**Kick-off memo: two-arm robot station**

Our customers build assembly and packing machines. They want to buy a ready pair of six-axis collaborative arms, each with a two-finger gripper and a tool camera, and bolt it onto their own benches. People will work beside it.

Plan for 4,000 pairs a year. It is a mid-priced product: cost matters, but a station that stands still costs the customer more.

**Arm**
- Payload 5 kg including the tool; reach 850 mm, with the tool pointing down.
- Every axis turns a full turn either way, at 150°/s or more.
- Repeatability ±0.05 mm.
- IP54.
- Our control box gives each arm 48 V and at most 570 W.
- If power fails, the arm must hold its load.
- The tool end must feel contact in all directions, for inserting parts.
- Design towards ISO 10218-1.

**Gripper**
- Flat and round parts up to 125 mm across and 2 kg.
- At least 100 N grip, kept when power fails.
- Customers have no compressed air on these benches.

**Fitting in**
- Stations on the bench are 686 mm apart. The bench takes M8 threads. Each station's bolted footprint stays within 450 x 450 mm.
- Some customers have their own plinths, so the arm must also bolt straight to four M8 on a 132 mm circle with two 8 mm dowels.
- Tool face to ISO 9409-1-50-4-M6.
- One complete station, with gripper, camera and mounting, weighs at most 30 kg, so that two people can lift it.

**Making it**
We have machining, assembly and electronics test in house, and the usual suppliers for castings, mouldings, pressings, sheet metal, springs, motors, gears and circuit boards.

The designer's answer:

**What the load asks of each axis**

1. **Load cases.** Stretched level, the tool axis stands 425 + 392.2 + 99.7 = 917 mm ahead of the shoulder.
   - Shoulder: the payload alone gives 5 × 9.81 × 0.917 = 45 Nm. With the links, and the gripper pointing outward, I estimate 110 Nm.
   - Elbow: about 50 Nm by the same estimate.
   - Base: no weight to lift, only acceleration.
   - First wrist axis: 2.5 kg in the pads lies √(99.7² + 337.6²) = 352 mm away, which is 8.6 Nm. Gripper, camera, wrist and the last 1.2 kg of payload at the flange bring it to about 14 Nm.

**Arms that fold past themselves**

2. **Links side by side.** The upper tube runs 137.8 mm beside the base axis and the forearm 7 mm, leaving 52 mm between the bare tubes. Links in one plane with a forked elbow would strike each other when folded. The forearm still meets the shoulder near ±160°.

3. **Two joint sizes, three of each per arm.** The small joint's 28 Nm peak can't carry the shoulder. Large joints throughout would add about 2.4 kg at each wrist axis: 3 × 2.4 × 9.81 × 0.85 = 60 Nm more at the shoulder, or 170 Nm against a peak of 150.

**Torque without backlash**

4. **Strain wave gears, 101:1.** A planetary gear with 3 arcmin of play would move the tool 0.7 mm at 850 mm. The gears include crossed roller output bearings.
   - Large: 1.65 Nm × 101 = 167 Nm before losses, rated 125 Nm after them. Gear: 140 Nm average.
   - Small: the gear's 14 Nm average limit sets the rating.
   - Speed: 180°/s is 30 rpm, so the motor turns at 3,030 rpm.

5. **Two encoders a joint**, one on the motor shaft and one on the output. A second processor reads the output, and can cut brake and gate supply alone.

**Holding on when power fails**

6. **A pin brake.** A sprung 5 mm pin drops between the four arms of a star wheel on the motor shaft. A friction brake would have to be held off against its full clamping spring; this solenoid holds 3 N with 1 W. The star wheel slips between friction washers, to spare the gear in a stop at speed. Greasy, a large joint's clutch holds 505 N × 0.10 × 2 faces × 17 mm × 101 = 173 Nm; dry, at 0.20, twice that, only 6% under the gear's momentary 369 Nm. So the dry friction has to be measured, and the disc spring weakened if it is higher. The price is a drop before the pin catches: up to 90°/101 = 0.9° at each axis. The shoulder's share alone is 14 mm at the tool. That can catch a hand, so if power fails while a joint stands or creeps, its drive board shorts the motor windings: a capacitor, armed by the second processor, holds the lower three transistors on without the gate supply, and the arm sinks slowly. Its force on a hand has to be measured. At speed the windings stay open, as the dry clutch leaves the gear only 369 − 346 = 23 Nm to spare.

**Wires through turning joints**

7. **Hollow shafts, no slip rings.** Supply and bus run from board to board through a guide tube that turns with the output, so the wires never touch the fast shaft. Each pole has six fine wires up to the elbow and three beyond it.

8. **Tool cables outside.** A 3.5 mm camera cable beside the 2.7 mm bundle won't pass the wrist's 6 mm bush. Camera and gripper cables share a conduit, with four loops behind the arm for its turns.

**Structure and seams**

9. **Bonded tubes.** The upper tube is 86 x 3 mm in 6061. At 150 Nm its bored ends see 150,000/14,270 = 10.5 MPa, and three times that at a pin hole, against a fatigue strength of about 97 MPa, so stiffness decides. At 110 Nm it tilts by 0.00056 rad, about 0.4 mm at the tool. A 60 mm tube with the same wall would tilt three times as much.

10. **Seams within the housing's diameter.** Bolted flanges would stand out beyond the 116 mm housings. Large seams have sixteen V teeth, drawn together by two half clamps; 150 Nm at 43 mm is 220 N a tooth. Wrist seams have eight radial M3. Rubber bands cover both, with PTFE slide rings beside them.

11. **Foot and plate apart.** The foot carries the 132 mm pattern, so it also fits a customer's plinth. Our plate is 400 x 400 x 10 mm, with twelve M8.

**A hand that feels, wraps and locks**

12. **Sensing flange.** Three spokes with six gauge bridges read three forces and three moments. Stops with a 0.08 mm gap close at 14 Nm. In a crash of 150 Nm the spokes' roots still reach 470 MPa, and yield at 503: the gap's tolerance has to be worked in, and the gap narrowed if need be. The flange and half clamps are 7075.

13. **One worm, two bronze sectors, 45:1.** Spur gears would need a brake. Here the 3.5° lead angle is below the 4.6° friction angle at 0.08, so the grip locks itself. At stall and friction 0.12: 1.7 Nm/8.1 mm = 210 N; divided by tan 10.8° this is 1,100 N along the worm; half of that × 22.5/100 gives 124 N a pad with the links nearly upright. With the jaws 126 mm apart and the links at 43°, the same torque would give 124/cos 43° = 170 N, so the driver lowers its current as the links lean, there to 73%.

14. **Hinged outer fingers.** A spring holds each on a stop for parallel gripping. It folds by up to 22° round a part, but only 14° when wide open.

**Making 8,000 arms a year**

- Housings and elbow: A356, gravity die cast. The housings' motor sleeve makes undercuts and the elbow's passage turns a corner, so both need sand cores. The housings' seats for gear, stator and rear plate are then bored in line.
- Foot, flanges, collars, rear plates: turned, then milled or drilled.
- Shafts: 42CrMo4, with bearing seats ground in one holding.
- Caps, bridges and wire bushes: injection moulded, the caps with 1° of draft.
- Star wheels and pressure plates: stamped.
- Knuckles: pressed and sintered, in two thicknesses.
- Cheeks, links and fingertips: milled 6061.
- Bought: motors, gears, bearings, seals, solenoids, encoder rings, gripper gearmotor and its 24 V converter, camera and its repeater, conduit and fasteners.

**Assembly**

1. Bond the stator into the housing. Build the shaft with rotor, grease shield, wave generator and front bearing; insert it from the front.
2. Ease the gear over the wave generator and screw it down.
3. From the rear add clutch, circlip, bearing and rear plate with its brake.
4. Fit the output flange and guide tube. Only then is the shaft seated, so now peel the motor encoder's shim to its gap.
5. Add board, output encoder ring and bridge.
6. Bolt down plate and foot. Join the modules from base to tool, threading and plugging wires at each seam. Slip each rubber band over its housing before the seam is closed.
7. Pull the bands onto the seams. Fit gaskets, caps, gripper, camera and conduit. Calibrate.

Service: under the cap, bridge and encoder ring come off to change a board. A joint comes off with its wires uncut.

**Check against the brief**

- 5 kg payload: shoulder met, 110 against 125 Nm rated. The first wrist axis isn't shown: it sits at its 14 Nm limit with the gripper held outward, with nothing left for acceleration. Its average over a work cycle has to be worked out; above 14 Nm it needs a larger gear.
- 850 mm reach with the tool down: met, 917 mm with the arm level and 897 mm with the fingertips at bench height.
- Full turn either way: missed. The joints have no stops, but the elbow meets the arm at about ±160°, and on a bench the shoulder can't swing the 425 mm upper arm down past the bench top. So the second processors keep the elbow within ±150° and the upper arm no more than 10° below level on either side, and allow less speed the nearer an axis comes to its limit. Within these limits a fingertip can still meet the base plate, so the controller also keeps gripper and forearm clear of plate and bench. The wrists need a limit as well, as the gripper can strike its own forearm. The model shows the joints alone, without these limits. Question for the buyer: is the range left enough?
- 150°/s: met for one axis at a time, 180°/s. Missed when shoulder and elbow lift together at full load: (110 + 50) × 2.62 × 167/125 = 560 W, over the arm's 540, so the buyer must be asked whether they may go slower.
- ±0.05 mm: to be tested.
- IP54: to be tested. The gripper is only IP40; does the buyer need IP54 there too?
- 48 V, 570 W: the shoulder alone can take 110 × 3.14 × 167/125 = 461 W at steady speed and 150 × 3.14 × 167/125 = 629 W at its peak torque, with the motor's own losses on top, so the controller holds the arm to 540 W: it caps the shoulder's acceleration at speed and shares power between axes; to be tested. The gripper also needs 24 V and the camera USB, and the brief promises neither. A 30 W converter beside the control box makes the 24 V from the arm's 48 V. At 90% efficiency it takes 27 W for the gripper's 24 W, which leaves the arm 543 of the 570 W. Whether our box has USB is a question for those who build it.
- Arm holds without power: met by the clutches, 173 against 110 Nm at the shoulder and 153 N × 0.10 × 2 × 10.5 mm × 101 = 32 against 14 Nm at the wrist. The drop of 14 mm or more stays open: the buyer must say how much is allowed. Pin timing to be tested.
- Contact sensing: to be tested.
- ISO 10218-1: to be assessed.
- Parts of 125 mm and 2 kg: met, 140 mm opening and 2.5 kg; at 100 N a pad, 2 kg needs a friction of 19.6/200 = 0.10, and dry rubber has several times that. Round parts near full width get only the 14° fold, so their hold is to be tested.
- 100 N grip: 124 N by calculation, before bearing friction; to be tested. Kept without power: met by the lead angle; under vibration to be tested.
- No compressed air: met.
- 686 mm spacing, M8 bench threads, foot pattern, ISO tool face: met as drawn, the last with four M6 on 50 mm.
- Footprint: met, 400 x 400 mm.
- 30 kg a station: met, 26.4 kg by estimate.
- 4,000 pairs: the processes suit it; capacity to be confirmed.
- Cost: not costed.
- Standing still: not shown; the life of gears and conduit and the time to swap a joint have to be worked out.

The grip locks itself, so without a release by hand a finger caught when power fails would stay caught. The worm therefore ends in a 3 mm hexagon, and a 5 mm hole in the palm pad leads to it. The short leg of an angled key goes in between the links, and a sixth of a turn opens the pads by about 4.6 mm. A key comes with each station; whether the gearmotor can be turned back has to be tested.

The conduit bends on 20 to 30 mm at the very ends of travel, so daily programs should stay off them. A full turn every day is missed: for that its loops must grow; by how much has to be worked out. The camera's cable already runs 5 m to the bench, as far as plain USB goes, so a repeater comes with the arm and joins it there. Longer loops will take the cable past 5 m before the bench, so the repeater must then move up to the strap on the upper arm, 2.8 m from the camera by today's lengths.

Still open: the arms' work spaces overlap, so the controllers must keep them apart; how has to be settled before release. The gear maker must confirm the output bearings' moment rating.

The model that follows has neither the longer loops nor the repeater on the upper arm yet. Both must be in before release.

design.py (build123d, millimetres) builds the pieces and their assembly, and ends with product, the parts list, where each made piece names the folder of its shop programs. Its other words: bodies: what moves as one, the first standing still; joins: how the copies of a body hold; joints: a tree, each at 0 in the pose drawn; stops: copies that meet at the end of a range; loops: pins that close a linkage; couples: gears, screws, belts and cables; springs: their two ends; order: each copy with the way it comes from, and how far; show: about six seconds of the product at work; stands: false if it is held, hung or bolted down; mounted: what a wall, door or bench holds; yearly: how many are made in a year; spec: the ratings, loads, sizes and flows of such a product; drives: what moves each axis; tools: tool points with their payload; harnesses: wires and cables with their ends, holds and runs, cut to length; tolerances: datums, sizes and fits that matter, by piece. Part 1 of 4:

FILE: design.py
"""A pair of six-axis collaborative arms (5 kg, 850 mm), each with a two-finger gripper and a tool camera."""
import math
from collections import defaultdict
from functools import cache
from types import SimpleNamespace as Sizes

from build123d import *


# ---------------------------------------------------------------- Axes
ARM_SPACING = 686
SHOULDER_HEIGHT, SHOULDER_OFFSET, UPPER_ARM = 162.5, 137.8, 425
ELBOW_OFFSET, FOREARM = 130.8, 392.2
WRIST_1, WRIST_2, WRIST_3 = 126.3, 99.7, 99.6
POSE = {"left": (205.5, 5.5, 64.5, 138, 73.5, 71.5), "right": (186.5, -5.5, 86.5, 172.5, 114.5, 90.5)}
# The controller's zero, with the arm stretched level, and how far each joint turns either way from it; the second processors keep shoulder and elbow within less
HOME, TRAVEL = (180, 90, 180, 90, 180, 90), 360
RATIO = 101

# ---------------------------------------------------------------- Fits
LEAD = 0.5  # lead-in chamfer
PILOT = 0.02  # play a side on a centring spigot
BOND = 0.04  # glue line
TIGHT = 0.015  # interference a side in a press fit
RING_FIT = 0.005  # the same under a bearing ring, on a ground seat
RING_BOND, LIP_PLAY, PLATE_PLAY = 0.015, 0.03, 0.05  # play a side: round a bonded bearing ring, in a wrist seam, round a rear plate or the sensor's rim
DOWEL_FIT, BUSH_FIT = 0.02, 0.04  # interference of a dowel in its reamed hole, and of a polymer bush
PITCH = {3: 0.5, 4: 0.7, 5: 0.8, 6: 1, 8: 1.25}
CORE = {3: 2.5, 4: 3.3, 5: 4.2, 6: 5, 8: 6.8}
CLEAR = {3: 3.4, 4: 4.5, 5: 5.5, 6: 6.6, 8: 9}
HEAD = {3: 5.5, 4: 7, 5: 8.5, 6: 10, 8: 13}
SPOT = {3: 6, 4: 7.6, 6: 11, 8: 14}
POINT = 118

# ---------------------------------------------------------------- Joint modules: z runs toward the cap, x toward the side port
LARGE = Sizes(
    name="Large", r=58, wall=4, nose=-66, blend=0.55, rim_z=33, rim_slant=24,
    cap_top=65, cap_tilt=8, cap_edge=12, cap_dome=450, post_angles=(45, 135, 225, 315), cap_posts=(25, 15, 15, 25),
    # All that follows lies inside the housing
    gear_r=52, gear_seat=-37, bulkhead=10, brim=2, gear_face=-61, gear_screw=(4, 35), gear_circle=48, gear_angles=range(0, 360, 30), dowel=(4, 12),
    ring_r=40, ring_face=-62, teeth_r=32, race_z=-47, race=2.5, seal=(4, 4), flex_end=-59, flex_wall=0.5, cam=(-58, -50), cam_seat=13.5, cam_stop=-48,
    out_screw=(4, 12), out_circle=35.5, out_angles=range(15, 360, 30), out_dowel=0, out_seat=-67, out_floor=-72.15, shield_r=43, shaft_seal=(16, 21, 4),
    bearing=("6805", 12.5, 14.4, 18.5, 7), tube_bearing=("6803", 8.5, 9.95, 13, 5), front_bearing=-67, shaft_bore=9.5, rotor_seat=15, star_seat=14, flats=13.2, code_seat=10.5,
    stator_r=38, stack=(-30, -8), winding=4, air_gap=23.5, rear_bore=36.5, spigot_r=36.5, sleeve_r=42.5, post_circle=48, rib_end=72,
    star_r=34, star_root=(24, 10), lining_r=20, pin_circle=31, brake_angle=180, code_r=17, reader_r=13.5, pole=1.5, tube=(9, 7.5), mouth=5, arm_w=8, plate_r=52.5, notch=(39, 26),
    disc=(0.6, 1.65, 1), clip=(1.5, 0.7, 3.2), wave=(0.4, 5),  # disc spring: thick, free, fitted; circlip: thick, groove depth, wide; wave spring: thick, waves
    peak=150, rated=125, motor="76 x 22, potted, 48 V, 1.65 Nm rated, 2.1 Nm peak", gear="size 25, 140 Nm average, 369 Nm momentary", grams=dict(stator=430, rotor=135))
SMALL = Sizes(
    name="Small", r=38, wall=3, nose=-45, blend=0.6, rim_z=27.1, rim_slant=17,
    cap_top=59, cap_tilt=0, cap_edge=12, cap_dome=300, post_angles=(60, 180, 300), cap_posts=(15, 15, 15),
    # All that follows lies inside the housing
    gear_r=34, gear_seat=-25, bulkhead=5.5, brim=1.5, gear_face=-40, gear_screw=(3, 20), gear_circle=30.5, gear_angles=range(30, 360, 60), dowel=(3, 8),
    ring_r=25.5, ring_face=-41, teeth_r=18.3, race_z=-31.5, race=1.5, seal=(2.3, 2.5), flex_end=-37.5, flex_wall=0.3, cam=(-37, -31.5), cam_seat=8.25, cam_stop=-29,
    out_screw=(3, 10), out_circle=21.8, out_angles=range(0, 360, 60), out_dowel=30, out_seat=-44.8, out_floor=-48, shield_r=27.5, shaft_seal=(11, 14, 4),
    bearing=("6802", 7.5, 8.95, 12, 5), tube_bearing=("6800", 5, 6.45, 9.5, 5), front_bearing=-43, shaft_bore=6.25, rotor_seat=10, star_seat=8.5, flats=7.8, code_seat=7.1,
    stator_r=25, stack=(-19, -7), winding=3, air_gap=15, rear_bore=24, spigot_r=26, sleeve_r=28, post_circle=29.5, rib_end=36.5,
    star_r=22.5, star_root=(15, 7), lining_r=12.5, pin_circle=20.5, brake_angle=135, code_r=14, reader_r=11.25, pole=1.28, tube=(5.75, 4), mouth=3, arm_w=5, plate_r=33.5, notch=(26, 18),
    disc=(0.4, 1.1, 0.65), clip=(1, 0.4, 2.3), wave=(0.25, 4),
    peak=28, rated=14, motor="50 x 12, potted, 48 V, 0.25 Nm rated, 0.42 Nm peak", gear="size 14, 14 Nm average, 70 Nm momentary", grams=dict(stator=115, rotor=37))
# Common to both sizes
POST_RIB, POST_THREAD, STUD, DOWEL_PLAY, DOWEL_ROOM = 9, 7.5, 6, 0.05, 1.5
SHIELD_GAP, SHIELD_T, SHIELD_HUB = 0.5, 1, 1.5  # the grease shield stands clear of the flexspline's diaphragm
SLEEVE_TOP, PLATE_TOP, SPIGOT, LEAD_SLOT = 5, 10, 4.5, 12
STAR_SHOULDER, PRESSURE_T, FRICTION, STAR_T, STAR_ARMS, STAR_TIP, STAR_PLAY, CLIP_PLAY, CLUTCH_ROOM = -4.5, 1.5, 0.5, 2, 4, 4.5, 0.1, 0.1, 3
PRELOAD_T, PRELOAD_FREE, PRELOAD_W, HUB_WALL, HUB_LIP = 1, 1.5, 1.4, 2, 1.5
BOARD_POST, BOARD_T, BRIDGE_POST, BRIDGE_T, BEARING_RELIEF, TIE_POST = 12, 1.6, 8, 2, 0.5, (4, 2.4, 7)  # tie post: wide, thick, high
SPIGOT_FLOOR, BOARD_Z = SLEEVE_TOP - SPIGOT - 0.5, PLATE_TOP + BOARD_POST
BRIDGE_Z = BOARD_Z + BOARD_T + BRIDGE_POST
CODE_GAP, CODE_Z, CODE_DISC, CODE_HUB, CODE_SCREW, DOG = 1.3, 17, 2, 4, 3.8, (2, 0.9)  # dog point of the set screw: across, long
CODE_T, OUT_CODE_Z, OUT_CODE_ANGLE = BOARD_Z - CODE_GAP - CODE_Z, BOARD_Z + BOARD_T + CODE_GAP, 155
CODE_SET, CODE_HUB_H, SHIM_T, SHIM_W = 0.9, 6.1, 1, 3  # each encoder ring can be set so far up or down, to 0.4 from its reader
WIRE_BUSH = Sizes(wall=1, shank=5, lip=3, flare=2.5)
MOTOR_PLUG_Y, FET_ROW, HEAT_BLOCK, HEAT_SCREW, HEAT_SEAT, HEAT_THREAD, GAP_PAD = -31, 4.4, (16, 9), 4.5, 3.5, 5.5, (15, 5, 2.5)
BRAKE_STROKE, PIN_D, PIN_PLAY, PIN_TIP, ARMATURE_D, ARMATURE, PIN_FLOOR, GUIDE_D, GUIDE_FLANGE = 3, 5, 0.075, 0.5, 6, 13, 6.5, 8, (9, 1)
SOLENOID_D, SOLENOID_H, SOLENOID_THREAD, SOLENOID_NOSE = 12, 17, (10, 0.75), 3
# 2.3 N with the pin lifted, 1.4 N with it down: from the top of an arm the pin is fully in after 2.8 ms, and at full speed the next arm comes after 3.5
SPRING_D, SPRING_WIRE, SPRING_COILS, SPRING_FITTED, SPRING_FREE = 3.2, 0.3, 12, 8, 16
# Caps
CAP_WALL, CAP_DRAFT, CAP_GAP, BEAD, BEAD_H, RECESS_D, PANEL = 2.2, 1, 0.5, 1.6, 4.4, 7.4, 0.8
GASKET_T, GASKET_GAP, GASKET_W, SKIRT_PLAY = 3, 2, 3.2, 1  # foam, squeezed by a third behind the cap's skirt
PANEL_ANGLE, PANEL_W, PANEL_TOP, RIB_W, BEAD_EDGE, RECESS_EDGE = 140, 19, 41, 3.5, 1.3, 0.7

# ---------------------------------------------------------------- Clamped seam: z runs from the pocketed flange to the toothed one; under the band
PORT_SEAM = 65.5
OUT_SEAM = SHOULDER_OFFSET - PORT_SEAM
SEAM_BACK, SEAM_FRONT = 7, OUT_SEAM + LARGE.nose
SEAM_GAP, RIB_R, NECK_R, SEAM_BORE, RIB_LAND, FLANK = 0.15, 46, 42.5, 39.6, 2.85, 30
CAST_BORE, CAST_STEP, CAST_SHOULDER = 35, 3, 8  # a cast neck thickens behind its pockets, and stands on a thick shoulder
TEETH, TOOTH_H, POCKET_H, WIDE_TOOTH = 16, 2, 2.3, 3
SLOPE = math.tan(math.radians(FLANK))
RIB_ROOT = RIB_LAND + (RIB_R - NECK_R) * SLOPE
CLAMP_R, CLAMP_W, CLAMP_LIP, CLAMP_FLOOR, CLAMP_SPLIT, CLAMP_SCREW_X, CLAMP_SEAT, CLAMP_THREAD = 55.5, 10.6, 43.2, 46.4, 0.5, 50.7, 7, 10
SLIDE_T, SLIDE_BACK, BAND_PROUD, BAND_STRETCH, BAND_SQUEEZE = 0.8, 1.2, 0.2, 0.02, 0.25
# Screwed wrist seam, from the joint's origin; under the band
LIP_END, LIP_ROOT, LIP_R, LIP_BORE, RIM_BORE, LIP_ANGLES, LIP_SINK = -45.9, -54.4, 35.8, 32.5, 26.5, [22.5 + 45 * k for k in range(8)], 0.2
LIP_SCREW_Z = (LIP_END + LIP_ROOT) / 2

# ---------------------------------------------------------------- Base
PLATE, PLATE_T, PLATE_CORNER, PLATE_EDGE, BENCH = 400, 10, 3, 0.5, 10  # the bolts reach 10 into the bench
EDGE_BOLT, NEXT_BOLT = 175, 130
BENCH_BOLTS = [*((sx * EDGE_BOLT, sy * y) for sx in (-1, 1) for sy in (-1, 1) for y in (EDGE_BOLT, NEXT_BOLT)),
               *((x, -EDGE_BOLT) for x in (-NEXT_BOLT, 0, NEXT_BOLT)), (-EDGE_BOLT, 0)]
FOOT_R, FOOT_RIM, FOOT_CIRCLE, FOOT_HOLE, FOOT_SEAT, FOOT_ANGLES = 75.5, 20, 66, 8.5, 11, (45, 135, 225, 315)
SCALLOP_R, SCALLOP_FLANK = 8.2, 42
FOOT_BORE, FOOT_ROOF, DOWEL_D, DOWEL_DEPTH, DOWEL_SLOT, DOWEL_ANGLES = 55, 74, 8, 8, 10, (90, 270)
CABLE_D, CABLE_Z, GROMMET_D = 8, 11, 12
BASE_PLUG = Sizes(x=240, r=13, gland=(11, 10), body=(12, 40), length=58)
EARTH_R, EARTH_ANGLE, EARTH_POCKET, EARTH_THREAD, LUG_T = 62, 25, (12, 8), 13, 0.8  # the screen's lug lies in a bare pocket (wide, deep) under the rim
FOOT_SEAM = SHOULDER_HEIGHT - OUT_SEAM

# ---------------------------------------------------------------- Tubes and elbow
UPPER_R, FLARE_RIM, FLARE_END = 43, 8.5, 28.5
FORE_R, BEND_R, BEND_END, TRIM, TRIM_GAP, COLLAR_END, COLLAR_CONE, WRIST_COLLAR, WRIST_CONE = 36, 43, 62, 2, 1.7, 84, 102, 6, 14
UPPER_WALL, FORE_WALL, SOCKET, SPIGOT_WALL, BEND_WALL, BEND_BORE, BEND_SOCKET = 3, 2.5, 22, 3, 4.5, 38, 14
TUBE_SKIM, LINK_PIN, UPPER_PIN, FORE_PIN = 0.3, 3, 0, 270  # the tubes' ends are bored, and a pin at these angles clocks each bonded spigot
UPPER_SEAT, FORE_SEAT = UPPER_R - UPPER_WALL + TUBE_SKIM, FORE_R - FORE_WALL + TUBE_SKIM
UPPER_LENGTH = UPPER_ARM - 2 * (PORT_SEAM + FLARE_END)
BEND_SEAM = ELBOW_OFFSET - OUT_SEAM
FORE_LENGTH = FOREARM - WRIST_2 - SMALL.nose - WRIST_CONE - COLLAR_CONE
STRAP_AT, STRAP_W, STRAP_T, CONDUIT_D = 208, 18, 2.5, 19
HOLDER_AT, HOLDER_W, HOLDER_WALL, HOLDER_EYE, HOLDER_WINDOW, HOLDER_SLIT, HOLDER_LUG = 246, 20, 3, 67, CONDUIT_D, 2, 11
HOLDER_TOWER, HOLDER_SHOULDER, HOLDER_NOTCH, HOLDER_POCKET = 15, (31, 46), (27, 5, 3), 23  # shoulder: x at its end, y at its root; notch: x, wide, deep
HOLDER_CORE, HOLDER_CORE_D = (29, 26), 2.5  # a core pin in each shoulder
HOLDER_LUG_X = 5  # the lugs for its screw and nut, under the forearm
# The conduit is tied to a mount on both sides of each joint. Each mount: angle and height on its housing, and the conduit's turn from the housing's axis
MOUNT_W, MOUNT_T, MOUNT_BRIDGE, MOUNT_H, MOUNT_TUNNEL = 16, 1.2, 9, 5, (3.6, 1.6)
MOUNTS = {"left": dict(hand=(75, 42, 195), wrist=(208, 35, 101), elbow=(40, -80), shoulder=(110, -20, 70), base=(250, -10, 0), foot=(70, 69, -75)),
          "right": dict(hand=(140, 47, 170), wrist=(227, -13, 92), elbow=(37, -90), shoulder=(105, -15, 105), base=(250, -10, 15), foot=(110, 65, 60))}


# ---------------------------------------------------------------- Tool flange, from the last joint's origin: ISO 9409-1-50-4-M6
TOOL_R, REGISTER_R, REGISTER_H, RECESS_R, RECESS_H, TOOL_CIRCLE, TOOL_ANGLES, TOOL_DOWEL = 37.5, 31.5, 6.5, 15.75, 6.2, 25, (45, 135, 225, 315), 6
TOOL_THREAD, TOOL_DOWEL_DEPTH, SOCKET_Z, SOCKET_FLAT, SOCKET_SPOT, SOCKET_THREAD, SOCKET_NECK, FRONT = 8, 7, -66, 35, 16, (10, 0.75), 6, 90
# Inside the tool shell
SHELL_BORE, WEB_HOLE, SENSOR_R, SENSOR_RIM, SENSOR_RING, SENSOR_BACK, SENSOR_SLOT, SENSOR_NECK, SPOKE_W = 31.5, 15, 34.5, 32.5, 24, -83, 3, 12, 9
# Overload stops: the tool plate stands this gap off a ledge in the shell, and the heads of three shoulder screws in the plate stand as far off the shell's web
STOP_GAP, STOP_CIRCLE, STOP_ANGLES, STOP_HOLE, STOP_NOTCH, STOP_THREAD = 0.08, 26.8, (30, 150, 270), 5.6, 6.4, 9
STOP_SCREW = Sizes(d=5, shoulder=12, head=(9, 4), thread=(4, 8))
PLATE_BACK = SENSOR_BACK - SENSOR_SLOT
WEB = (-78, PLATE_BACK + STOP_SCREW.shoulder - STOP_GAP)
SENSOR_CIRCLE, SENSOR_ANGLES, SPOKE_ANGLES, SENSOR_PLAY, GAUGE_DIP = 28, range(0, 360, 60), (90, 210, 330), 0.3, 1
TOOL_BOARD_R, TOOL_POST, TOOL_POST_CIRCLE, TOOL_POST_ANGLES, TOOL_SEAL_Z, TOOL_SEAL_W, TOOL_CORD = 27, 5, 21, (60, 180, 300), -89.5, 2, 1.5
GAUGE_HOLE, TOOL_TIE, TIE_HOLE, TIE_SPAN = 9, (14, -1), 2.8, 6  # a cable tie goes through two holes in the tool board
# Where the plugs stand on the boards
PLUGS = {"Large": {"J1": (-6, 32), "J2": (32.5, 15), "J3": (0, MOTOR_PLUG_Y), "J4": (-33, -13), "J5": (10, 32)},
         "Small": {"J1": (0, 22), "J2": (19, 11), "J3": (-0.5, -18.5), "J4": (-21, -8)},
         "Tool": {"J1": (0, -16), "J2": (-11.5, 3.5), "J3": (-1.5, 16)}}

# ---------------------------------------------------------------- Gripper, from the tool face: z runs toward the fingertips, the camera is at -y
RING_TOP, COUPLING_TOP, DECK_TOP = 19, 33, 62
KNUCKLE, INNER_PIVOT, LINK, OPEN_ANGLE, JAW_FACE = (30.6, 87.5), (12.7, 94), 100, 43, 63
ELBOW_PIN, LOCK_PIN, PIVOT_D = (63, 84), (54, 89.5), 5
CHEEK_OUTLINE = [(35, DECK_TOP), (35, 70, 6), (43, 84, 10), (38, 102, 10), (20, 121, 6)]
BLADE_T, SIDE_PLAY, CHEEK_Y, PAD_Y, PAD_TOP, FORK_Y, LINK_Y, LINK_W, LINK_STEP, BAR_W = 10, 0.2, 13, 18.5, 85, 18.2, 13.5, 11, 40, 12
TIP_SEAT, TIP_FOOT, TIP_END, TIP_HEEL, TIP_W, TIP_BLADE, TIP_THIN, GRIP_PAD = 178, 7, 250, 97, 16, 5, 4, (1, 24)
GUSSET_W, GUSSET_ROOT, GUSSET_END, PALM_PAD, LAMP_Z, LAMP_D = 7, 14, 212, (30, 24, 3), 36.5, 3
LINK_EDGE, CHEEK_EDGE, NECK_BLEND, PIN_CENTRE = 0.8, 1, 12, 1.8  # chamfers, the blend behind an outer finger's head, and the centre hole in a pivot pin's ends
TIP_SCREWS, SLEEVE_Z, SLEEVE_D, SLEEVE_L, SLEEVE_SEAT, TOOL_CABLE_D = (81.5, 91.5), 26, 7, 50, 8, 4
# The camera hangs from a lug of the camera ring, by a bracket and two upright screws with nuts
CAMERA_W, CAMERA_Y, CAMERA_Z, LENS_D, CAMERA_CABLE_D = 48, (-62, -38), (42, 74), 15, 3.5
RING_LUG = Sizes(half=15, end=-57, top=8, corner=2, root=4.5)
BRACKET_TOP, BRACKET_WALL, BRACKET_Y, BRACKET_CORNER, BRACKET_DRAFT, BRACKET_SCREW = 16, 3, (-53, -39), 1.5, 1, (10.5, -52)
CAMERA_SCREW, CAMERA_THREAD, CAMERA_OUTLET, BRACKET_NOTCH, CABLE_NOTCH = (9, -43.5), 7, (19, -43), -47.5, 4  # behind the lug
# Inside the gripper
MODULE, WHEEL_TEETH, SECTOR_TEETH, BACKLASH, WORM_SPAN, WORM_BODY, END_PLAY = 1, 45, range(-6, 3), 0.1, 20, 6.5, 0.1
WORM_R = KNUCKLE[0] - MODULE * WHEEL_TEETH / 2
LEAD_ANGLE = math.degrees(math.atan(MODULE / 2 / WORM_R))  # 3.5 degrees: greased, the worm locks itself
TOP_JOURNAL, FOOT_JOURNAL, BUSH_WALL, TOP_BUSH, FOOT_BUSH, THRUST, TANG, TANG_FOOT = 3, 5, 1, 6, (3, 7.5), (6, 4.5), (3, 4), 52  # bush: long, flange; thrust bearing: radius, high; tang: radius, across flats
KNUCKLE_HUB, LAP, TAIL_R, TAIL_ANGLES, WHEEL_PIN_R, WHEEL_PIN_ANGLES, WALL_GAP = 10.5, 4, 18.5, (134, 194), 14.5, (148, 182), 0.2
OPENING, FOLD, STOP_PIN_PLAY = 140, 22, 0.05  # how far the jaws open, and how far a finger folds as it closes round a part
OPEN_FOLD = 14  # standing open it folds only so far: the distal link meets the root of the outer finger's fork, 24 degrees short of dead centre
FINGER_SPRING = Sizes(wire=1.5, r=3.6, pitch=1.55, coils=4, heading=200, legs=(14, 10.5), preload=28)  # 0.22 Nm on the stop, 0.39 Nm folded
PALM_Z, PALM_HALF, PALM_SCREW, PALM_PIN, PALM_SEAT, CHEEK_SEAT, PAD_X, BUSH_D, CHANNEL = 112, 18, (14, 116.5), 8.5, 9, 44, 31, 6, (8, 9.6)
MOTOR_R, MOTOR_H, MOTOR_HUB, MOTOR_PILOT, MOTOR_CIRCLE, MOTOR_ANGLES, MOTOR_PLUG, DECK_T = 21, 25, (4.5, 49), 1.5, 14, (0, 90, 180, 270), 7, 5
BASE_SCREWS = [(sx * 12, sy * 28) for sx in (-1, 1) for sy in (-1, 1)]
BASE_SEAT, MOTOR_SEAT, CHEEK_SCREW, COUPLING_SEAT, COUPLING_FLOOR, CENTRE_BORE, RING_RECESS = 50, 58.8, (27.5, 10), 23.6, 31.5, 13, 4
BASE_PIN, DECK_PIN, TIP_PINS, PIN_DEPTH = (28, 0), (21, -14), (77.3, 86.5), {2: 4.5, 3: 5.5, 4: 7.5}
M4_THREAD, TIP_THREAD, TIP_GRIP, PAD_CORNER, TANG_PLAY = 8, 5, 4, 2, 0.08  # the last on each of the tang's flats
KEY, KEY_DEPTH, KEY_HOLE = 3, 4, 5  # the hexagon in the worm's end, for opening the gripper by hand, and the hole in the palm pad that leads to it


# ================================================================ Shapes that several pieces use
def polar(r, angle):
    return r * math.cos(math.radians(angle)), r * math.sin(math.radians(angle))


def chamfered(corners):
    """The points of an outline whose corners (r, z, size) are chamfered."""
    points = []
    for before, here, after in zip(corners[-1:] + corners[:-1], corners, corners[1:] + corners[:1]):
        for other in (before, after) if len(here) > 2 else ():
            share = here[2] / math.dist(here[:2], other[:2])
            points.append(tuple(a + (b - a) * share for a, b in zip(here[:2], other[:2])))
        if len(here) == 2:
            points.append(here)
    return points


def section(corners):
    """Half the section of a round piece, from corners (r, z)."""
    return Face(Wire.make_polygon([(r, 0, z) for r, z in chamfered(corners)]))


def turned(corners):
    return Solid.revolve(section(corners), 360, Axis.Z)


def ring(inner, outer, z0, z1):
    return turned([(inner, z0), (outer, z0), (outer, z1), (inner, z1)])


def rounded(corners, plane=Plane.XY):
    """A flat outline whose corners (x, y, radius) are rounded."""
    face = Face(Wire.make_polygon([c[:2] for c in corners]))
    for x, y, radius in (c for c in corners if len(c) > 2):
        face = face.fillet_2d(radius, [face.vertices().sort_by_distance((x, y, 0))[0]])
    return plane * (face if face.normal_at().Z > 0 else -face)


def drilled(d, depth):
    """A blind hole along -z, with the drill's point."""
    return turned([(0, 0), (d / 2, 0), (d / 2, -depth), (0, -depth - d / 2 / math.tan(math.radians(POINT / 2)))])


def drill_depth(d, thread):
    return round(thread + 2.5 * PITCH[d], 1)


def tapped(d, thread):
    """A blind thread along -z, with the core hole under it."""
    r, depth = CORE[d] / 2, drill_depth(d, thread)
    return turned([(0, 0), (d / 2, 0), (d / 2, -thread), (r, -thread), (r, -depth), (0, -depth - r / math.tan(math.radians(POINT / 2)))])


def counterbored(d, seat, through, top):
    """The hole for a cap screw whose head bears at seat; the head lies toward top."""
    return turned([(0, through), (CLEAR[d] / 2, through), (CLEAR[d] / 2, seat), (SPOT[d] / 2, seat), (SPOT[d] / 2, top), (0, top)])


def around(r, angles, z=0, flip=False):
    """Places on a circle; flipped ones look down."""
    return [Pos(*polar(r, a), z) * Rot(180 * flip, 0, 0) for a in angles]


def radial(r, angles, z):
    """Places on a cylinder, looking outward."""
    return [Rot(0, 0, a) * Pos(r, 0, z) * Rot(0, 90, 0) for a in angles]


def port_frame(distance):
    return Pos(distance, 0, 0) * Rot(0, 90, 0)


def rim_plane(j, lift=0):
    return Plane(Pos(0, 0, j.rim_z) * Rot(0, -j.rim_slant, 0)).offset(lift)


def beyond(plane, size=400):
    """All that lies on the side to which the plane looks."""
    return plane * Solid.make_box(size, size, size, Plane((-size / 2, -size / 2, 0)))


def vee(k, tip, top):
    """The k-th V of a clamped seam, from its tip up to top; the first is wider and clocks the seam."""
    half = lambda z: (z + SEAM_GAP + POCKET_H) / SLOPE + WIDE_TOOTH / 2 * (k == 0)
    corners = [(half(tip), tip), (half(top), top), (-half(top), top)] + [(-half(tip), tip)] * (half(tip) > 1e-6)
    return Rot(0, 0, 360 / TEETH * k) * Solid.extrude(Face(Wire.make_polygon([(SEAM_BORE - 2, y, z) for y, z in corners])), (RIB_R - SEAM_BORE + 4, 0, 0))


@cache
def seam_pockets():
    return Compound([vee(k, -SEAM_GAP - POCKET_H, 0) for k in range(TEETH)])


@cache
def seam_tooth_gaps():
    """What is milled away between the teeth."""
    return ring(SEAM_BORE - 1, RIB_R + 1, -TOOTH_H - 1, SEAM_GAP).cut(*(vee(k, SEAM_GAP - TOOTH_H - 0.3, 1) for k in range(TEETH)))


def pocketed_rib(z):
    """The V rib of a pocketed flange with its seam at z, from the shoulder's root to the face."""
    return [(NECK_R, z - SEAM_BACK), (NECK_R, z - RIB_ROOT), (RIB_R, z - RIB_LAND), (RIB_R, z - SEAM_GAP)]


def cast_neck(z):
    """The whole neck of a casting, with its seam at z."""
    return [(CAST_BORE, z - SEAM_BACK), *pocketed_rib(z), (SEAM_BORE, z - SEAM_GAP), (SEAM_BORE, z - CAST_STEP), (CAST_BORE, z - CAST_STEP)]


def toothed_rib(z):
    """The V rib of a toothed flange with its seam at z, from the teeth's tips to the neck."""
    return [(SEAM_BORE, z + SEAM_GAP - TOOTH_H), (RIB_R, z + SEAM_GAP - TOOTH_H), (RIB_R, z + RIB_LAND), (NECK_R, z + RIB_ROOT)]


def lip_holes():
    """The countersunk holes in the lip of a wrist seam."""
    top = 3.4
    hole = turned([(0, 1), (top + LIP_SINK + 1, 1), (CLEAR[3] / 2, CLEAR[3] / 2 - top - LIP_SINK), (CLEAR[3] / 2, -5), (0, -5)])
    return Compound([place * Rot(0, 0, 45) * hole for place in radial(LIP_R, LIP_ANGLES, LIP_SCREW_Z)])


def lip_threads():
    return Compound([place * ring(0, 1.5, -8, 1) for place in radial(LIP_BORE, LIP_ANGLES, LIP_SCREW_Z)])


# ================================================================ Joint housings
def tee(r, reach, low, high, upper, lower):
    """A barrel and its side port, blended: lofted across y. upper and lower give the blend's radius from a section's half width."""
    wires, first = [], math.asin(1 / r)
    for k in range(25):
        turn = first + (math.pi - 2 * first) * k / 24
        w, y = r * math.sin(turn), r * math.cos(turn)
        a, b, at = lower(w), upper(w), lambda x, z: Vector(x, y, z)
        line = lambda *points: [Edge.make_line(at(*p), at(*q)) for p, q in zip(points, points[1:])]
        arc = lambda size, side: [at(w + size * (1 - math.cos(t)), side * (w + size * (1 - math.sin(t)))) for t in (0, math.pi / 4, math.pi / 2)]
        wires.append(Wire([*line((-w, high), (-w, low), (w, low), (w, -w - a)), Edge.make_three_point_arc(*arc(a, -1)),
                           *line((w + a, -w), (reach, -w), (reach, w), (w + b, w)), Edge.make_three_point_arc(*arc(b, 1)[::-1]),
                           *line((w, w + b), (w, high), (-w, high))]))
    return Solid.make_loft(wires)


def port_shoulder(j, port):
    return port - SEAM_BACK if j is LARGE else port + LIP_ROOT


def housing_skin(j, port):
    """The outside as cast, running on past all three mouths."""
    shoulder = port_shoulder(j, port)
    return tee(j.r, shoulder + 14, j.nose - 6, j.r + 14, lambda w: j.blend * (j.r + 0.5 - w), lambda w: j.blend * (min(shoulder, -j.nose - 2) - w))


def housing_room(j, port):
    """The inside as cast, which a sand core forms"""
    inner, floor, shoulder = j.r - j.wall, j.gear_seat + j.bulkhead, port_shoulder(j, port)
    blend = lambda w: j.blend * (inner - w) + 0.2
    stock = 1.5
    with BuildPart() as room:
        add(tee(inner, shoulder + 10, j.nose, j.r + 20, blend, blend))
        split(bisect_by=Plane.XY.offset(floor), keep=Keep.TOP)
        split(bisect_by=Plane.YZ.offset(shoulder - j.wall), keep=Keep.BOTTOM)
        if j is LARGE:
            add(beyond(Plane.YZ.offset(shoulder - CAST_SHOULDER)).cut(ring(0, j.plate_r + 1, j.nose, 2 * j.r)), mode=Mode.SUBTRACT)
        mouth = (CAST_BORE if j is LARGE else SHELL_BORE) - stock
        add((port_frame(0) * ring(0, mouth, inner - 8, shoulder + 20)).cut(ring(0, j.gear_r + 3.5, j.nose, floor)))
        # The motor's sleeve, with a rib for each standoff
        add(ring(0, j.sleeve_r, floor - 1, SLEEVE_TOP + stock), mode=Mode.SUBTRACT)
        with BuildSketch(Plane.XY.offset(floor - 1)):
            with PolarLocations((j.rear_bore + j.rib_end) / 2, len(j.post_angles), j.post_angles[0]):
                Rectangle(j.rib_end - j.rear_bore, POST_RIB)
        extrude(amount=SLEEVE_TOP + stock - floor + 1, mode=Mode.SUBTRACT)
        revolve(section([(0, j.nose - 20), (j.gear_r - stock, j.nose - 20), (j.gear_r - stock, j.gear_seat - stock), (j.rear_bore - stock, j.gear_seat - stock),
                         (j.rear_bore - stock, SLEEVE_TOP + 5), (0, SLEEVE_TOP + 5)]), Axis.Z)
    return room.part


def housing_bore(j):
    """The seats of gear, grease shield, stator and rear plate, bored in line."""
    shield = j.gear_seat + SHIELD_GAP + SHIELD_T
    return [(j.gear_r + PILOT + LEAD, j.nose), (j.gear_r + PILOT, j.nose + LEAD), (j.gear_r + PILOT, j.gear_seat), (j.shield_r + BOND + 0.3, j.gear_seat),
            (j.shield_r + BOND, j.gear_seat + 0.3), (j.shield_r + BOND, shield), (j.stator_r + BOND + LEAD, shield), (j.stator_r + BOND, shield + LEAD),
            (j.stator_r + BOND, j.stack[1]), (j.rear_bore, j.stack[1]), (j.rear_bore, SLEEVE_TOP + 3)]


def dowel_depth(j):
    return j.dowel[1] / 2 + DOWEL_ROOM


def gear_dowel(j):
    """Where the dowel stands between housing and gear, looking toward the gear."""
    return around(j.gear_circle, j.post_angles[:1], j.gear_seat, True)[0]


def flange_dowel(j):
    """Where the dowel stands between output flange and gear, looking toward the gear."""
    return around(j.out_circle, [j.out_dowel], j.ring_face)[0]


def dowel_seat(j):
    return drilled(j.dowel[0] - DOWEL_FIT, dowel_depth(j))


def dowel_socket(j):
    return ring(0, (j.dowel[0] + DOWEL_PLAY) / 2, 0, dowel_depth(j))


def port_profile(j, port):
    """What stands out from the port's shoulder, along the port's axis."""
    root = port_shoulder(j, port)
    if j is LARGE:
        return cast_neck(port)
    return [(LIP_BORE, root), (LIP_R, root), (LIP_R, port + LIP_END, 0.3), (LIP_BORE, port + LIP_END, LEAD)]


def housing(j, port):
    floor, d = j.gear_seat + j.bulkhead, j.gear_screw[0]
    with BuildPart() as part:
        add(housing_skin(j, port))
        split(bisect_by=Plane.XY.offset(j.nose), keep=Keep.TOP)
        split(bisect_by=Plane.YZ.offset(port_shoulder(j, port)), keep=Keep.BOTTOM)
        split(bisect_by=rim_plane(j), keep=Keep.BOTTOM)
        add(housing_room(j, port), mode=Mode.SUBTRACT)
        bore = housing_bore(j)
        revolve(section([(0, j.nose), *bore, (0, bore[-1][1])]), Axis.Z, mode=Mode.SUBTRACT)
        add(ring(0, j.plate_r + 0.5, SLEEVE_TOP, SLEEVE_TOP + 3), mode=Mode.SUBTRACT)
        if j.spigot_r > j.rear_bore:  # the rear plate's spigot is wide enough to hold the pin guide
            add(ring(0, j.spigot_r, SPIGOT_FLOOR, SLEEVE_TOP + 1), mode=Mode.SUBTRACT)
        add(port_frame(0) * turned(port_profile(j, port)))
        add(port_frame(port) * (seam_pockets() if j is LARGE else lip_holes()), mode=Mode.SUBTRACT)
        with Locations(around(j.gear_circle, j.gear_angles)):
            add(ring(0, d / 2, j.gear_seat - 1, floor + 1), mode=Mode.SUBTRACT)
        add(gear_dowel(j) * dowel_seat(j), mode=Mode.SUBTRACT)
        with Locations(around(j.post_circle, j.post_angles, SLEEVE_TOP)):
            add(tapped(3, POST_THREAD), mode=Mode.SUBTRACT)
        with Locations(((j.rear_bore + j.sleeve_r) / 2, 0, j.stack[1] + 0.5)):  # way out for the motor leads
            Box(j.sleeve_r - j.rear_bore + 4, LEAD_SLOT, 20, align=(Align.CENTER, Align.CENTER, Align.MIN), mode=Mode.SUBTRACT)
    return part.part


def make_large_housing():
    return housing(LARGE, PORT_SEAM)


def make_small_housing():
    return housing(SMALL, WRIST_2)


def make_long_wrist_housing():
    return housing(SMALL, WRIST_1)


# ================================================================ Caps, gaskets, bands
def cap_seats(j):
    """Each cap screw's angle, and the height of the standoff under it."""
    return [(angle, BRIDGE_Z + BRIDGE_T + post) for angle, post in zip(j.post_angles, j.cap_posts)]


def drafted(r, z0, z1):
    """A cylinder of radius r at z0 that narrows toward z1."""
    return turned([(0, z0), (r, z0), (r - abs(z1 - z0) * math.tan(math.radians(CAP_DRAFT)), z1), (0, z1)])


def cap_dome(j, inset):
    centre = Vector(0, 0, j.cap_top) - Vector(*polar(j.cap_dome, 90 + j.cap_tilt), 0).rotate(Axis.X, 90)
    with BuildPart() as dome:
        add(Rot(0, 0, 90) * drafted(j.r + 0.4 - inset, 0, j.cap_top + 20))
        with Locations(centre):
            Sphere(j.cap_dome - inset, rotation=(90, 0, -90), mode=Mode.INTERSECT)
        fillet(dome.faces().filter_by(GeomType.SPHERE)[0].edges(), j.cap_edge - inset)
    return dome.part


def notch(j, angle, z, width):
    """A screw's recess from z upward, open to the outside."""
    with BuildPart() as part:
        with BuildSketch(Plane(Rot(0, 0, angle) * Pos(j.post_circle + 10, 0, z))):
            SlotCenterToCenter(20, width)
        extrude(amount=25, taper=-2)
    return part.part


def cap_recesses(j):
    return [notch(j, angle, z + CAP_WALL, RECESS_D) for angle, z in cap_seats(j)]


def cap_bead(j):
    with BuildPart() as part:
        add(Rot(0, 0, 90) * drafted(j.r + 0.5 + BEAD, 0, j.cap_top + 20))
        split(bisect_by=rim_plane(j, BEAD_H), keep=Keep.BOTTOM)
        fillet(part.faces().filter_by(GeomType.PLANE).sort_by(Axis.Z)[-1].edges(), BEAD_EDGE)
        add(cap_recesses(j), mode=Mode.SUBTRACT)
    return part.part


def cap_crown(j):
    """The dome, with a blended recess for each screw."""
    with BuildPart() as part:
        add(cap_dome(j, 0))
        add(cap_recesses(j), mode=Mode.SUBTRACT)
        fillet(part.edges(Select.NEW), RECESS_EDGE)
    return part.part


def cap_outside(j):
    with BuildPart() as part:
        add([cap_crown(j), cap_bead(j)])
        if j is SMALL:  # a panel over the brake solenoid, and a rib under each screw
            for angle, width, top in [(PANEL_ANGLE, PANEL_W, PANEL_TOP), *((a, RIB_W, z - 1) for a, z in cap_seats(j))]:
                strip = Solid.extrude_taper(Rot(0, 0, angle) * Pos(j.r, 0, 0) * Face.make_rect(12, width + 1.5), (0, 0, top), CAP_DRAFT)
                add(strip & Rot(0, 0, 90) * drafted(j.r + 0.4 + PANEL, 0, j.cap_top))
        split(bisect_by=rim_plane(j, CAP_GAP), keep=Keep.TOP)
    return part.part


def cap_room(j):
    with BuildPart() as part:
        add(cap_dome(j, CAP_WALL))
        add((Rot(0, 0, 90) * drafted(j.r + SKIRT_PLAY, 0, j.cap_top + 20)).cut(beyond(rim_plane(j, GASKET_GAP))))
        add([notch(j, angle, z, RECESS_D + 3.4) for angle, z in cap_seats(j)], mode=Mode.SUBTRACT)
        add([Pos(*polar(j.post_circle, angle), 0) * drafted(CLEAR[3] / 2 + 0.05, z - 0.5, z + CAP_WALL) for angle, z in cap_seats(j)])
    return part.part


def cap(j):
    with BuildPart() as part:
        add(cap_outside(j))
        add(cap_room(j), mode=Mode.SUBTRACT)
    return part.part


def make_large_cap():
    return cap(LARGE)


def make_small_cap():
    return cap(SMALL)


def gasket_radii(j):
    return [(r / math.cos(math.radians(j.rim_slant)), r) for r in (j.r - 0.3, j.r - 0.3 - GASKET_W)]


def gasket(j):
    outer, inner = gasket_radii(j)
    with BuildPart() as part:
        with BuildSketch():
            Ellipse(*outer)
            Ellipse(*inner, mode=Mode.SUBTRACT)
        extrude(amount=GASKET_T)
    return part.part


def make_large_gasket():
    return gasket(LARGE)


def make_small_gasket():
    return gasket(SMALL)


def solid_of(corners):
    """A piece that is all one turned section."""
    with BuildPart() as part:
        revolve(section(corners), Axis.Z)
    return part.part


def slide_ring_profile(j):
    inner, outer = (CLAMP_R - 3 if j is LARGE else LIP_BORE + 0.1), j.r - SLIDE_BACK
    return [(inner, j.nose - SLIDE_T), (outer, j.nose - SLIDE_T), (outer, j.nose), (inner, j.nose)]


def band_profile(j):
    """Drawn as moulded: it clings to its seat, and is wider than the seam, so that it presses the slide ring against the next housing."""
    seat, shoulder = (CLAMP_R, -OUT_SEAM - SEAM_BACK) if j is LARGE else (LIP_R, LIP_ROOT)
    seat, low, step = round(seat * (1 - BAND_STRETCH), 1), shoulder - BAND_SQUEEZE, j.nose - SLIDE_T + BAND_SQUEEZE
    rim, top = j.r - SLIDE_BACK + 0.1, j.nose - 0.2  # the rim centres the slide ring
    return [(seat, low), (j.r + BAND_PROUD, low, 0.4), (j.r + BAND_PROUD, top, 0.4), (rim, top), (rim, step), (seat, step)]


def make_large_slide_ring():
    return solid_of(slide_ring_profile(LARGE))


def make_small_slide_ring():
    return solid_of(slide_ring_profile(SMALL))


def make_large_band():
    return solid_of(band_profile(LARGE))


def make_small_band():
    return solid_of(band_profile(SMALL))


def clamp_profile():
    flank = lambda r: RIB_LAND + (RIB_R - r) * SLOPE
    half = [(CLAMP_FLOOR, flank(CLAMP_FLOOR)), (CLAMP_LIP, flank(CLAMP_LIP)), (CLAMP_LIP, CLAMP_W / 2), (CLAMP_R, CLAMP_W / 2, 0.3)]
    return half + [(r, -z, *size) for r, z, *size in reversed(half)]


def clamp_notch():
    """The seat of the screw's head, open to the outside."""
    with BuildSketch(Plane.XZ.offset(-CLAMP_SEAT)) as sketch:
        with Locations((CLAMP_SCREW_X + 5, 0)):
            SlotCenterToCenter(10, SPOT[4])
    return sketch.sketch.face()


def make_half_clamp():
    with BuildPart() as part:
        revolve(section(clamp_profile()), Axis.Z)
        split(bisect_by=Plane.XZ.offset(-CLAMP_SPLIT), keep=Keep.BOTTOM)
        extrude(clamp_notch(), amount=CLAMP_R, dir=(0, 1, 0), mode=Mode.SUBTRACT)
        add(Pos(CLAMP_SCREW_X, 0, 0) * Rot(-90, 0, 0) * ring(0, CLEAR[4] / 2, 0, CLAMP_SEAT), mode=Mode.SUBTRACT)
        add(Pos(-CLAMP_SCREW_X, CLAMP_SPLIT, 0) * Rot(90, 0, 0) * tapped(4, CLAMP_THREAD), mode=Mode.SUBTRACT)
    return part.part


# ================================================================ Inside the joints
def tube_shoulder(j):
    return j.front_bearing - BEARING_RELIEF


def tube_neck(j):
    """Both ends of the guide tube are turned to slide in its bearing."""
    return j.tube_bearing[1] - RING_FIT


def output_flange_profile(j):
    _, _, _, outer, width = j.bearing
    top, relief, seat = j.front_bearing + width, tube_shoulder(j), outer + RING_BOND
    middle = [(j.ring_r + 0.5 if j is SMALL else NECK_R, j.ring_face, LEAD), (j.teeth_r - PILOT, j.ring_face), (j.teeth_r - PILOT, top, LEAD), (seat, top, LEAD),
              (seat, j.front_bearing), (outer - 1.5, j.front_bearing), (outer - 1.5, relief), (tube_neck(j) + PILOT, relief, 0.3),
              (tube_neck(j) + PILOT, j.out_floor, 0.3)]
    if j is LARGE:
        return [*middle, (SEAM_BORE, j.out_floor), *toothed_rib(-OUT_SEAM)]
    back = j.nose + 1
    return [*middle, (RIM_BORE, j.out_floor), (RIM_BORE, LIP_ROOT, LEAD), (LIP_BORE - LIP_PLAY, LIP_ROOT, LEAD), (LIP_BORE - LIP_PLAY, back, LEAD), (j.ring_r + 0.5, back)]


def output_flange(j):
    with BuildPart() as part:
        revolve(section(output_flange_profile(j)), Axis.Z)
        with Locations(around(j.out_circle, j.out_angles)):
            add(counterbored(j.out_screw[0], j.out_seat, j.ring_face + 1, j.out_floor - 1), mode=Mode.SUBTRACT)
        add(flange_dowel(j) * dowel_seat(j), mode=Mode.SUBTRACT)
        add(Pos(0, 0, -OUT_SEAM) * seam_tooth_gaps() if j is LARGE else lip_threads(), mode=Mode.SUBTRACT)
    return part.part


def make_large_output_flange():
    return output_flange(LARGE)


def make_small_output_flange():
    return output_flange(SMALL)


STAR_Z = STAR_SHOULDER + PRESSURE_T + FRICTION
DISC_Z = STAR_Z + STAR_T + FRICTION + PRESSURE_T
SHIM_Z, SHAFT_END = CODE_Z - SHIM_T, CODE_Z + CODE_T - CODE_SET


def clip_groove(j):
    """DIN 471: its floor and its two walls. The disc spring presses the circlip against the upper one; the short collar beyond it sees 6 MPa of shear."""
    (thick, depth, _), foot = j.clip, DISC_Z + j.disc[2]
    return j.star_seat - depth, foot - CLIP_PLAY, foot + thick


def shaft_profile(j, stock=0):
    """stock is what the lathe leaves on the four seats that are ground."""
    (floor, low, high), width = clip_groove(j), j.bearing[4]
    front, end, collar, c = j.front_bearing, SHAFT_END, j.shaft_seal[0] + stock, 0.3
    seat, cam = j.bearing[1] + RING_FIT + stock, j.cam_seat + TIGHT + stock
    clip = [(j.star_seat, low), (floor, low), (floor, high), (j.star_seat, high)]
    return [(j.shaft_bore, front), (seat, front, c + stock), (seat, front + width), (cam, front + width, c + stock), (cam, j.cam_stop),
            (collar, j.cam_stop, c + stock), (collar, j.stack[0]), (j.rotor_seat - BOND, j.stack[0]), (j.rotor_seat - BOND, STAR_SHOULDER, 0.2), (j.star_seat, STAR_SHOULDER), *clip,
            (j.star_seat, SLEEVE_TOP, c), (seat, SLEEVE_TOP), (seat, SHIM_Z, 0.2 + stock), (j.code_seat - BOND, SHIM_Z), (j.code_seat - BOND, end, c), (j.shaft_bore, end)]

def motor_shaft(j):
    """Two flats on the star wheel's seat drive the pressure plates."""
    with BuildPart() as part:
        revolve(section(shaft_profile(j)), Axis.Z)
        with Locations([(0, side * (j.flats + 1), STAR_SHOULDER) for side in (-1, 1)]):
            Box(2 * j.star_seat, 2, SHIM_Z - STAR_SHOULDER, align=(Align.CENTER, Align.CENTER, Align.MIN), mode=Mode.SUBTRACT)
    return part.part


def make_large_shaft():
    return motor_shaft(LARGE)


def make_small_shaft():
    return motor_shaft(SMALL)


def keyed_bore(j):
    with BuildSketch() as sketch:
        Circle(j.star_seat + STAR_PLAY)
        Rectangle(2 * j.lining_r, 2 * (j.flats + STAR_PLAY), mode=Mode.INTERSECT)
    return sketch.sketch.face()


def pressure_plate(j):
    """One on each side of the star wheel, with a friction washer bonded on. They turn with the shaft, so that only the star wheel slips, and shoulder, disc spring and circlip stand still on each other."""
    with BuildPart() as part:
        with BuildSketch():
            Circle(j.lining_r)
            add(keyed_bore(j), mode=Mode.SUBTRACT)
        extrude(amount=PRESSURE_T)
    return part.part


def make_large_pressure_plate():
    return pressure_plate(LARGE)


def make_small_pressure_plate():
    return pressure_plate(SMALL)


def shield_profile(j):
    """A disc that shuts the gear's grease room toward the motor, with a hub for the shaft seal."""
    (shaft, seal, high), low = j.shaft_seal, j.gear_seat + SHIELD_GAP
    seat, top = seal - PILOT, low + SHIELD_T
    return [(shaft + 1, low), (seat, low), (seat, low - high, 0.3), (seal + SHIELD_HUB, low - high, 0.3), (seal + SHIELD_HUB, low), (j.shield_r, low), (j.shield_r, top), (shaft + 1, top)]


def make_large_grease_shield():
    return solid_of(shield_profile(LARGE))


def make_small_grease_shield():
    return solid_of(shield_profile(SMALL))


def rear_plate_profile(j):
    _, _, _, outer, width = j.bearing
    low, floor, clutch, spigot = SLEEVE_TOP - SPIGOT, SLEEVE_TOP + width + PRELOAD_T, j.lining_r + 1, j.spigot_r - PLATE_PLAY
    return [(outer, CLUTCH_ROOM, LEAD), (clutch, CLUTCH_ROOM), (clutch, low), (spigot, low, 0.4), (spigot, SLEEVE_TOP), (j.plate_r, SLEEVE_TOP, LEAD), (j.plate_r, PLATE_TOP, LEAD),
            (outer + HUB_WALL, PLATE_TOP), (outer + HUB_WALL, floor + HUB_LIP, LEAD), (outer - 1.5, floor + HUB_LIP), (outer - 1.5, floor), (outer, floor)]


def wire_notch(j):
    """The way for the wires past rear plate and board, on the port's side."""
    start, width = j.notch
    return rounded([(start, -width / 2, 3.5), (j.r, -width / 2), (j.r, width / 2), (start, width / 2, 3.5)])


GUIDE_SEAT = PIN_FLOOR - GUIDE_FLANGE[1]


def rear_plate(j):
    d, pitch = SOLENOID_THREAD
    core, thread = (d - pitch) / 2, PLATE_TOP - SOLENOID_NOSE - 0.3
    with BuildPart() as part:
        revolve(section(rear_plate_profile(j)), Axis.Z)
        extrude(wire_notch(j), amount=CODE_Z, mode=Mode.SUBTRACT)
        with Locations(around(j.post_circle, j.post_angles, PLATE_TOP)):
            Hole(CLEAR[3] / 2)
        with Locations(around(j.pin_circle, [j.brake_angle])):
            add(turned([(0, 0), (GUIDE_D / 2, 0), (GUIDE_D / 2, GUIDE_SEAT), (core, GUIDE_SEAT), (core, thread), (d / 2, thread), (d / 2, PLATE_TOP), (0, PLATE_TOP)]), mode=Mode.SUBTRACT)
        if j is LARGE:
            add([Pos(x, y, PLATE_TOP) * tapped(3, HEAT_THREAD) for x, y in heat_block_screws()], mode=Mode.SUBTRACT)
    return part.part


def heat_block_screws():
    return [(side * HEAT_SCREW, MOTOR_PLUG_Y) for side in (-1, 1)]


def make_heat_block():
    """Leads the heat of a large joint's transistors into the rear plate."""
    side, high = HEAT_BLOCK
    with BuildPart() as part:
        Box(side, side, high, align=(Align.CENTER, Align.CENTER, Align.MIN))
        with Locations((-HEAT_SCREW, 0, high), (HEAT_SCREW, 0, high)):
            CounterBoreHole(CLEAR[3] / 2, SPOT[3] / 2, high - HEAT_SEAT)
    return part.part


def make_gap_pad():
    """Drawn at its free height: the transistors squeeze it by a fifth."""
    with BuildPart() as part:
        Box(*GAP_PAD, align=(Align.CENTER, Align.CENTER, Align.MIN))
    return part.part


def pin_guide_profile(stock=0):
    """The hardened bush in which each brake pin runs; stock is what the lathe leaves for grinding."""
    (flange, thick), bore, seat, low = GUIDE_FLANGE, PIN_D / 2 + PIN_PLAY - stock, GUIDE_D / 2 + TIGHT + stock, SLEEVE_TOP - SPIGOT
    return [(bore, low), (seat, low, 0.3 + stock), (seat, PIN_FLOOR - thick), (flange / 2, PIN_FLOOR - thick), (flange / 2, PIN_FLOOR), (bore, PIN_FLOOR)]


def make_pin_guide():
    return solid_of(pin_guide_profile())


def make_large_rear_plate():
    return rear_plate(LARGE)


def make_small_rear_plate():
    return rear_plate(SMALL)


def star_outline(j):
    corners = []
    for k in range(STAR_ARMS):
        turn, (root, wide) = j.brake_angle + 360 / STAR_ARMS * (k + 0.5), j.star_root
        for x, y, radius in ((root, -wide / 2, 2), (j.star_r - 0.1, -STAR_TIP / 2, 1), (j.star_r - 0.1, STAR_TIP / 2, 1), (root, wide / 2, 2)):
            corners.append((*tuple(Vector(x, y).rotate(Axis.Z, turn))[:2], radius))
    return corners


def star_wheel(j):
    with BuildPart() as part:
        extrude(rounded(star_outline(j)), amount=STAR_T)
        Hole(j.star_seat + STAR_PLAY)
    return part.part


def make_large_star_wheel():
    return star_wheel(LARGE)


def make_small_star_wheel():
    return star_wheel(SMALL)


ARMATURE_Z = PIN_FLOOR + BRAKE_STROKE
POLE_Z = ARMATURE_Z + ARMATURE


def plunger_profile():
    pocket, floor = SPRING_D / 2 + 0.15, POLE_Z - SPRING_FITTED
    return [(0, PIN_TIP), (PIN_D / 2, PIN_TIP, 0.2), (PIN_D / 2, ARMATURE_Z), (ARMATURE_D / 2, ARMATURE_Z), (ARMATURE_D / 2, POLE_Z, 0.3), (pocket, POLE_Z), (pocket, floor), (0, floor)]


def make_brake_pin():
    return solid_of(plunger_profile())


def make_brake_spring():
    with BuildPart() as part:
        add(ring(SPRING_D / 2 - SPRING_WIRE, SPRING_D / 2, 0, SPRING_FITTED))
    return part.part


def guide_tube_profile(j):
    (outer, inner), neck, top, step = j.tube, tube_neck(j), BRIDGE_Z + j.tube_bearing[4] - LEAD, OUT_CODE_Z - CODE_SET - 0.2
    return [(inner, j.out_floor, 0.4), (neck, j.out_floor, 0.3), (neck, tube_shoulder(j)), (outer, tube_shoulder(j)), (outer, step), (neck, step), (neck, top, 0.3), (inner, top, 0.4)]


def guide_tube(j):
    with BuildPart() as part:
        revolve(section(guide_tube_profile(j)), Axis.Z)
        with BuildSketch(Plane.YZ):  # clocks the encoder ring, and lets it slide until its set screw is tight
            with Locations((0, OUT_CODE_Z + CODE_SCREW)):
                SlotCenterToCenter(2 * CODE_SET, DOG[0] + DOWEL_PLAY, rotation=90)
        extrude(amount=j.tube[0], mode=Mode.SUBTRACT)
    return part.part


def make_large_guide_tube():
    return guide_tube(LARGE)


def make_small_guide_tube():
    return guide_tube(SMALL)


def wire_bush(j):
    """Lines the output end of the guide tube: the wires leave over its round lip, and never touch the metal."""
    b, seat = WIRE_BUSH, j.tube[1] - BOND
    bore, rim = j.tube[1] - b.wall, j.tube[1] - b.wall + b.flare + 0.5
    with BuildPart() as part:
        revolve(section([(bore, -b.lip), (rim, -b.lip), (rim, 0), (seat, 0), (seat, b.shank, 0.3), (bore, b.shank)]), Axis.Z)
        fillet(part.edges().filter_by(GeomType.CIRCLE).group_by(Axis.Z)[0].sort_by(SortBy.RADIUS)[0], b.flare)
        fillet(part.edges().filter_by(GeomType.CIRCLE).group_by(Axis.Z)[-1].sort_by(SortBy.RADIUS)[0], b.wall / 2)
    return part.part


def make_large_wire_bush():
    return wire_bush(LARGE)


def make_small_wire_bush():
    return wire_bush(SMALL)


def bridge_top(j):
    return BRIDGE_Z + j.tube_bearing[4] + BEARING_RELIEF + BRIDGE_T


def port_post(j):
    """The face of the tie post for the side port's wires, over the notch."""
    return j.notch[0] + 2.5


def bridge_outside(j):
    with BuildPart() as part:
        with BuildSketch(Plane.XY.offset(BRIDGE_Z)):
            with PolarLocations(j.post_circle / 2, len(j.post_angles), j.post_angles[0]):
                Rectangle(j.post_circle, j.arm_w)
            with Locations([polar(j.post_circle, a) for a in j.post_angles]):
                Circle(j.arm_w / 2 + 1)
            Rectangle(port_post(j) + 0.05, TIE_POST[0] + 1, align=(Align.MIN, Align.CENTER))
        extrude(amount=BRIDGE_T)
        add(drafted(j.tube_bearing[3] + BRIDGE_T + 0.2, BRIDGE_Z, bridge_top(j)))
    return part.part


def bridge_room(j, stock=0):
    seat, floor, top = j.tube_bearing[3] + BOND, BRIDGE_Z + j.tube_bearing[4], bridge_top(j)
    roof = floor + BEARING_RELIEF
    with BuildPart() as part:
        revolve(section([(0, BRIDGE_Z), (seat + 0.3, BRIDGE_Z), (seat - stock, BRIDGE_Z + 0.3 + stock), (seat - stock, floor), (seat - 1.2, floor), (seat - 1.2, roof),
                         (j.mouth + LEAD, roof), (j.mouth, roof + LEAD), (j.mouth, top - LEAD), (0, top - LEAD)]), Axis.Z)
        with Locations(around(j.post_circle, j.post_angles)):
            add(ring(0, CLEAR[3] / 2, BRIDGE_Z, BRIDGE_Z + BRIDGE_T))
    return part.part


def bridge(j, stock=0):
    """Carries the bearing at the guide tube's free end, keeps the wires off the turning tube, and has a tie post for each harness; stock is what the mould leaves in the seat."""
    top, (wide, thick, high) = bridge_top(j), TIE_POST
    with BuildPart() as part:
        add(bridge_outside(j))
        add(bridge_room(j, stock), mode=Mode.SUBTRACT)
        revolve(section([(0, top - LEAD), (j.mouth, top - LEAD), (j.mouth + LEAD, top), (0, top)]), Axis.Z, mode=Mode.SUBTRACT)
        for place in (Pos(port_post(j) - thick / 2, 0, BRIDGE_Z + BRIDGE_T) * Rot(0, 0, 90), Pos(0, -j.mouth - thick / 2 - 0.05, top - LEAD)):
            with BuildSketch(Plane(place)):
                RectangleRounded(wide, thick, 0.8)
            extrude(amount=high, taper=CAP_DRAFT)
    return part.part


def make_large_bridge():
    return bridge(LARGE)


def make_small_bridge():
    return bridge(SMALL)


def board_face(j):
    with BuildSketch() as sketch:
        Circle(j.plate_r)
        add(wire_notch(j), mode=Mode.SUBTRACT)
        Circle(j.tube[0] + 0.75, mode=Mode.SUBTRACT)
        with Locations(polar(j.pin_circle, j.brake_angle)):
            Circle(SOLENOID_D / 2 + 0.75, mode=Mode.SUBTRACT)
    return sketch.sketch.face()


def drive_board(j):
    with BuildPart() as part:
        extrude(board_face(j), amount=BOARD_T)
        with Locations(around(j.post_circle, j.post_angles)):
            Hole(1.6)
    return part.part


def make_large_drive_board():
    return drive_board(LARGE)


def make_small_drive_board():
    return drive_board(SMALL)


# ================================================================ Bought units of a joint
def race(j, r):
    """The V track of the crossed rollers."""
    return [(r, j.race_z - j.race), (r - j.race, j.race_z), (r, j.race_z + j.race)]


def gear_outer_ring(j):
    bore, (wide, high), top = j.ring_r + 0.04, j.seal, j.gear_seat - j.brim
    with BuildPart() as part:
        revolve(section([(bore, top), (j.gear_r, top), (j.gear_r, j.gear_face, LEAD), (j.ring_r + wide, j.gear_face), (j.ring_r + wide, j.gear_face + high),
                         (bore, j.gear_face + high), *race(j, bore)]), Axis.Z)
        with Locations(around(j.gear_circle, j.gear_angles)):
            Hole(CLEAR[j.gear_screw[0]] / 2, 100)
        add(gear_dowel(j) * dowel_socket(j), mode=Mode.SUBTRACT)
    return part.part
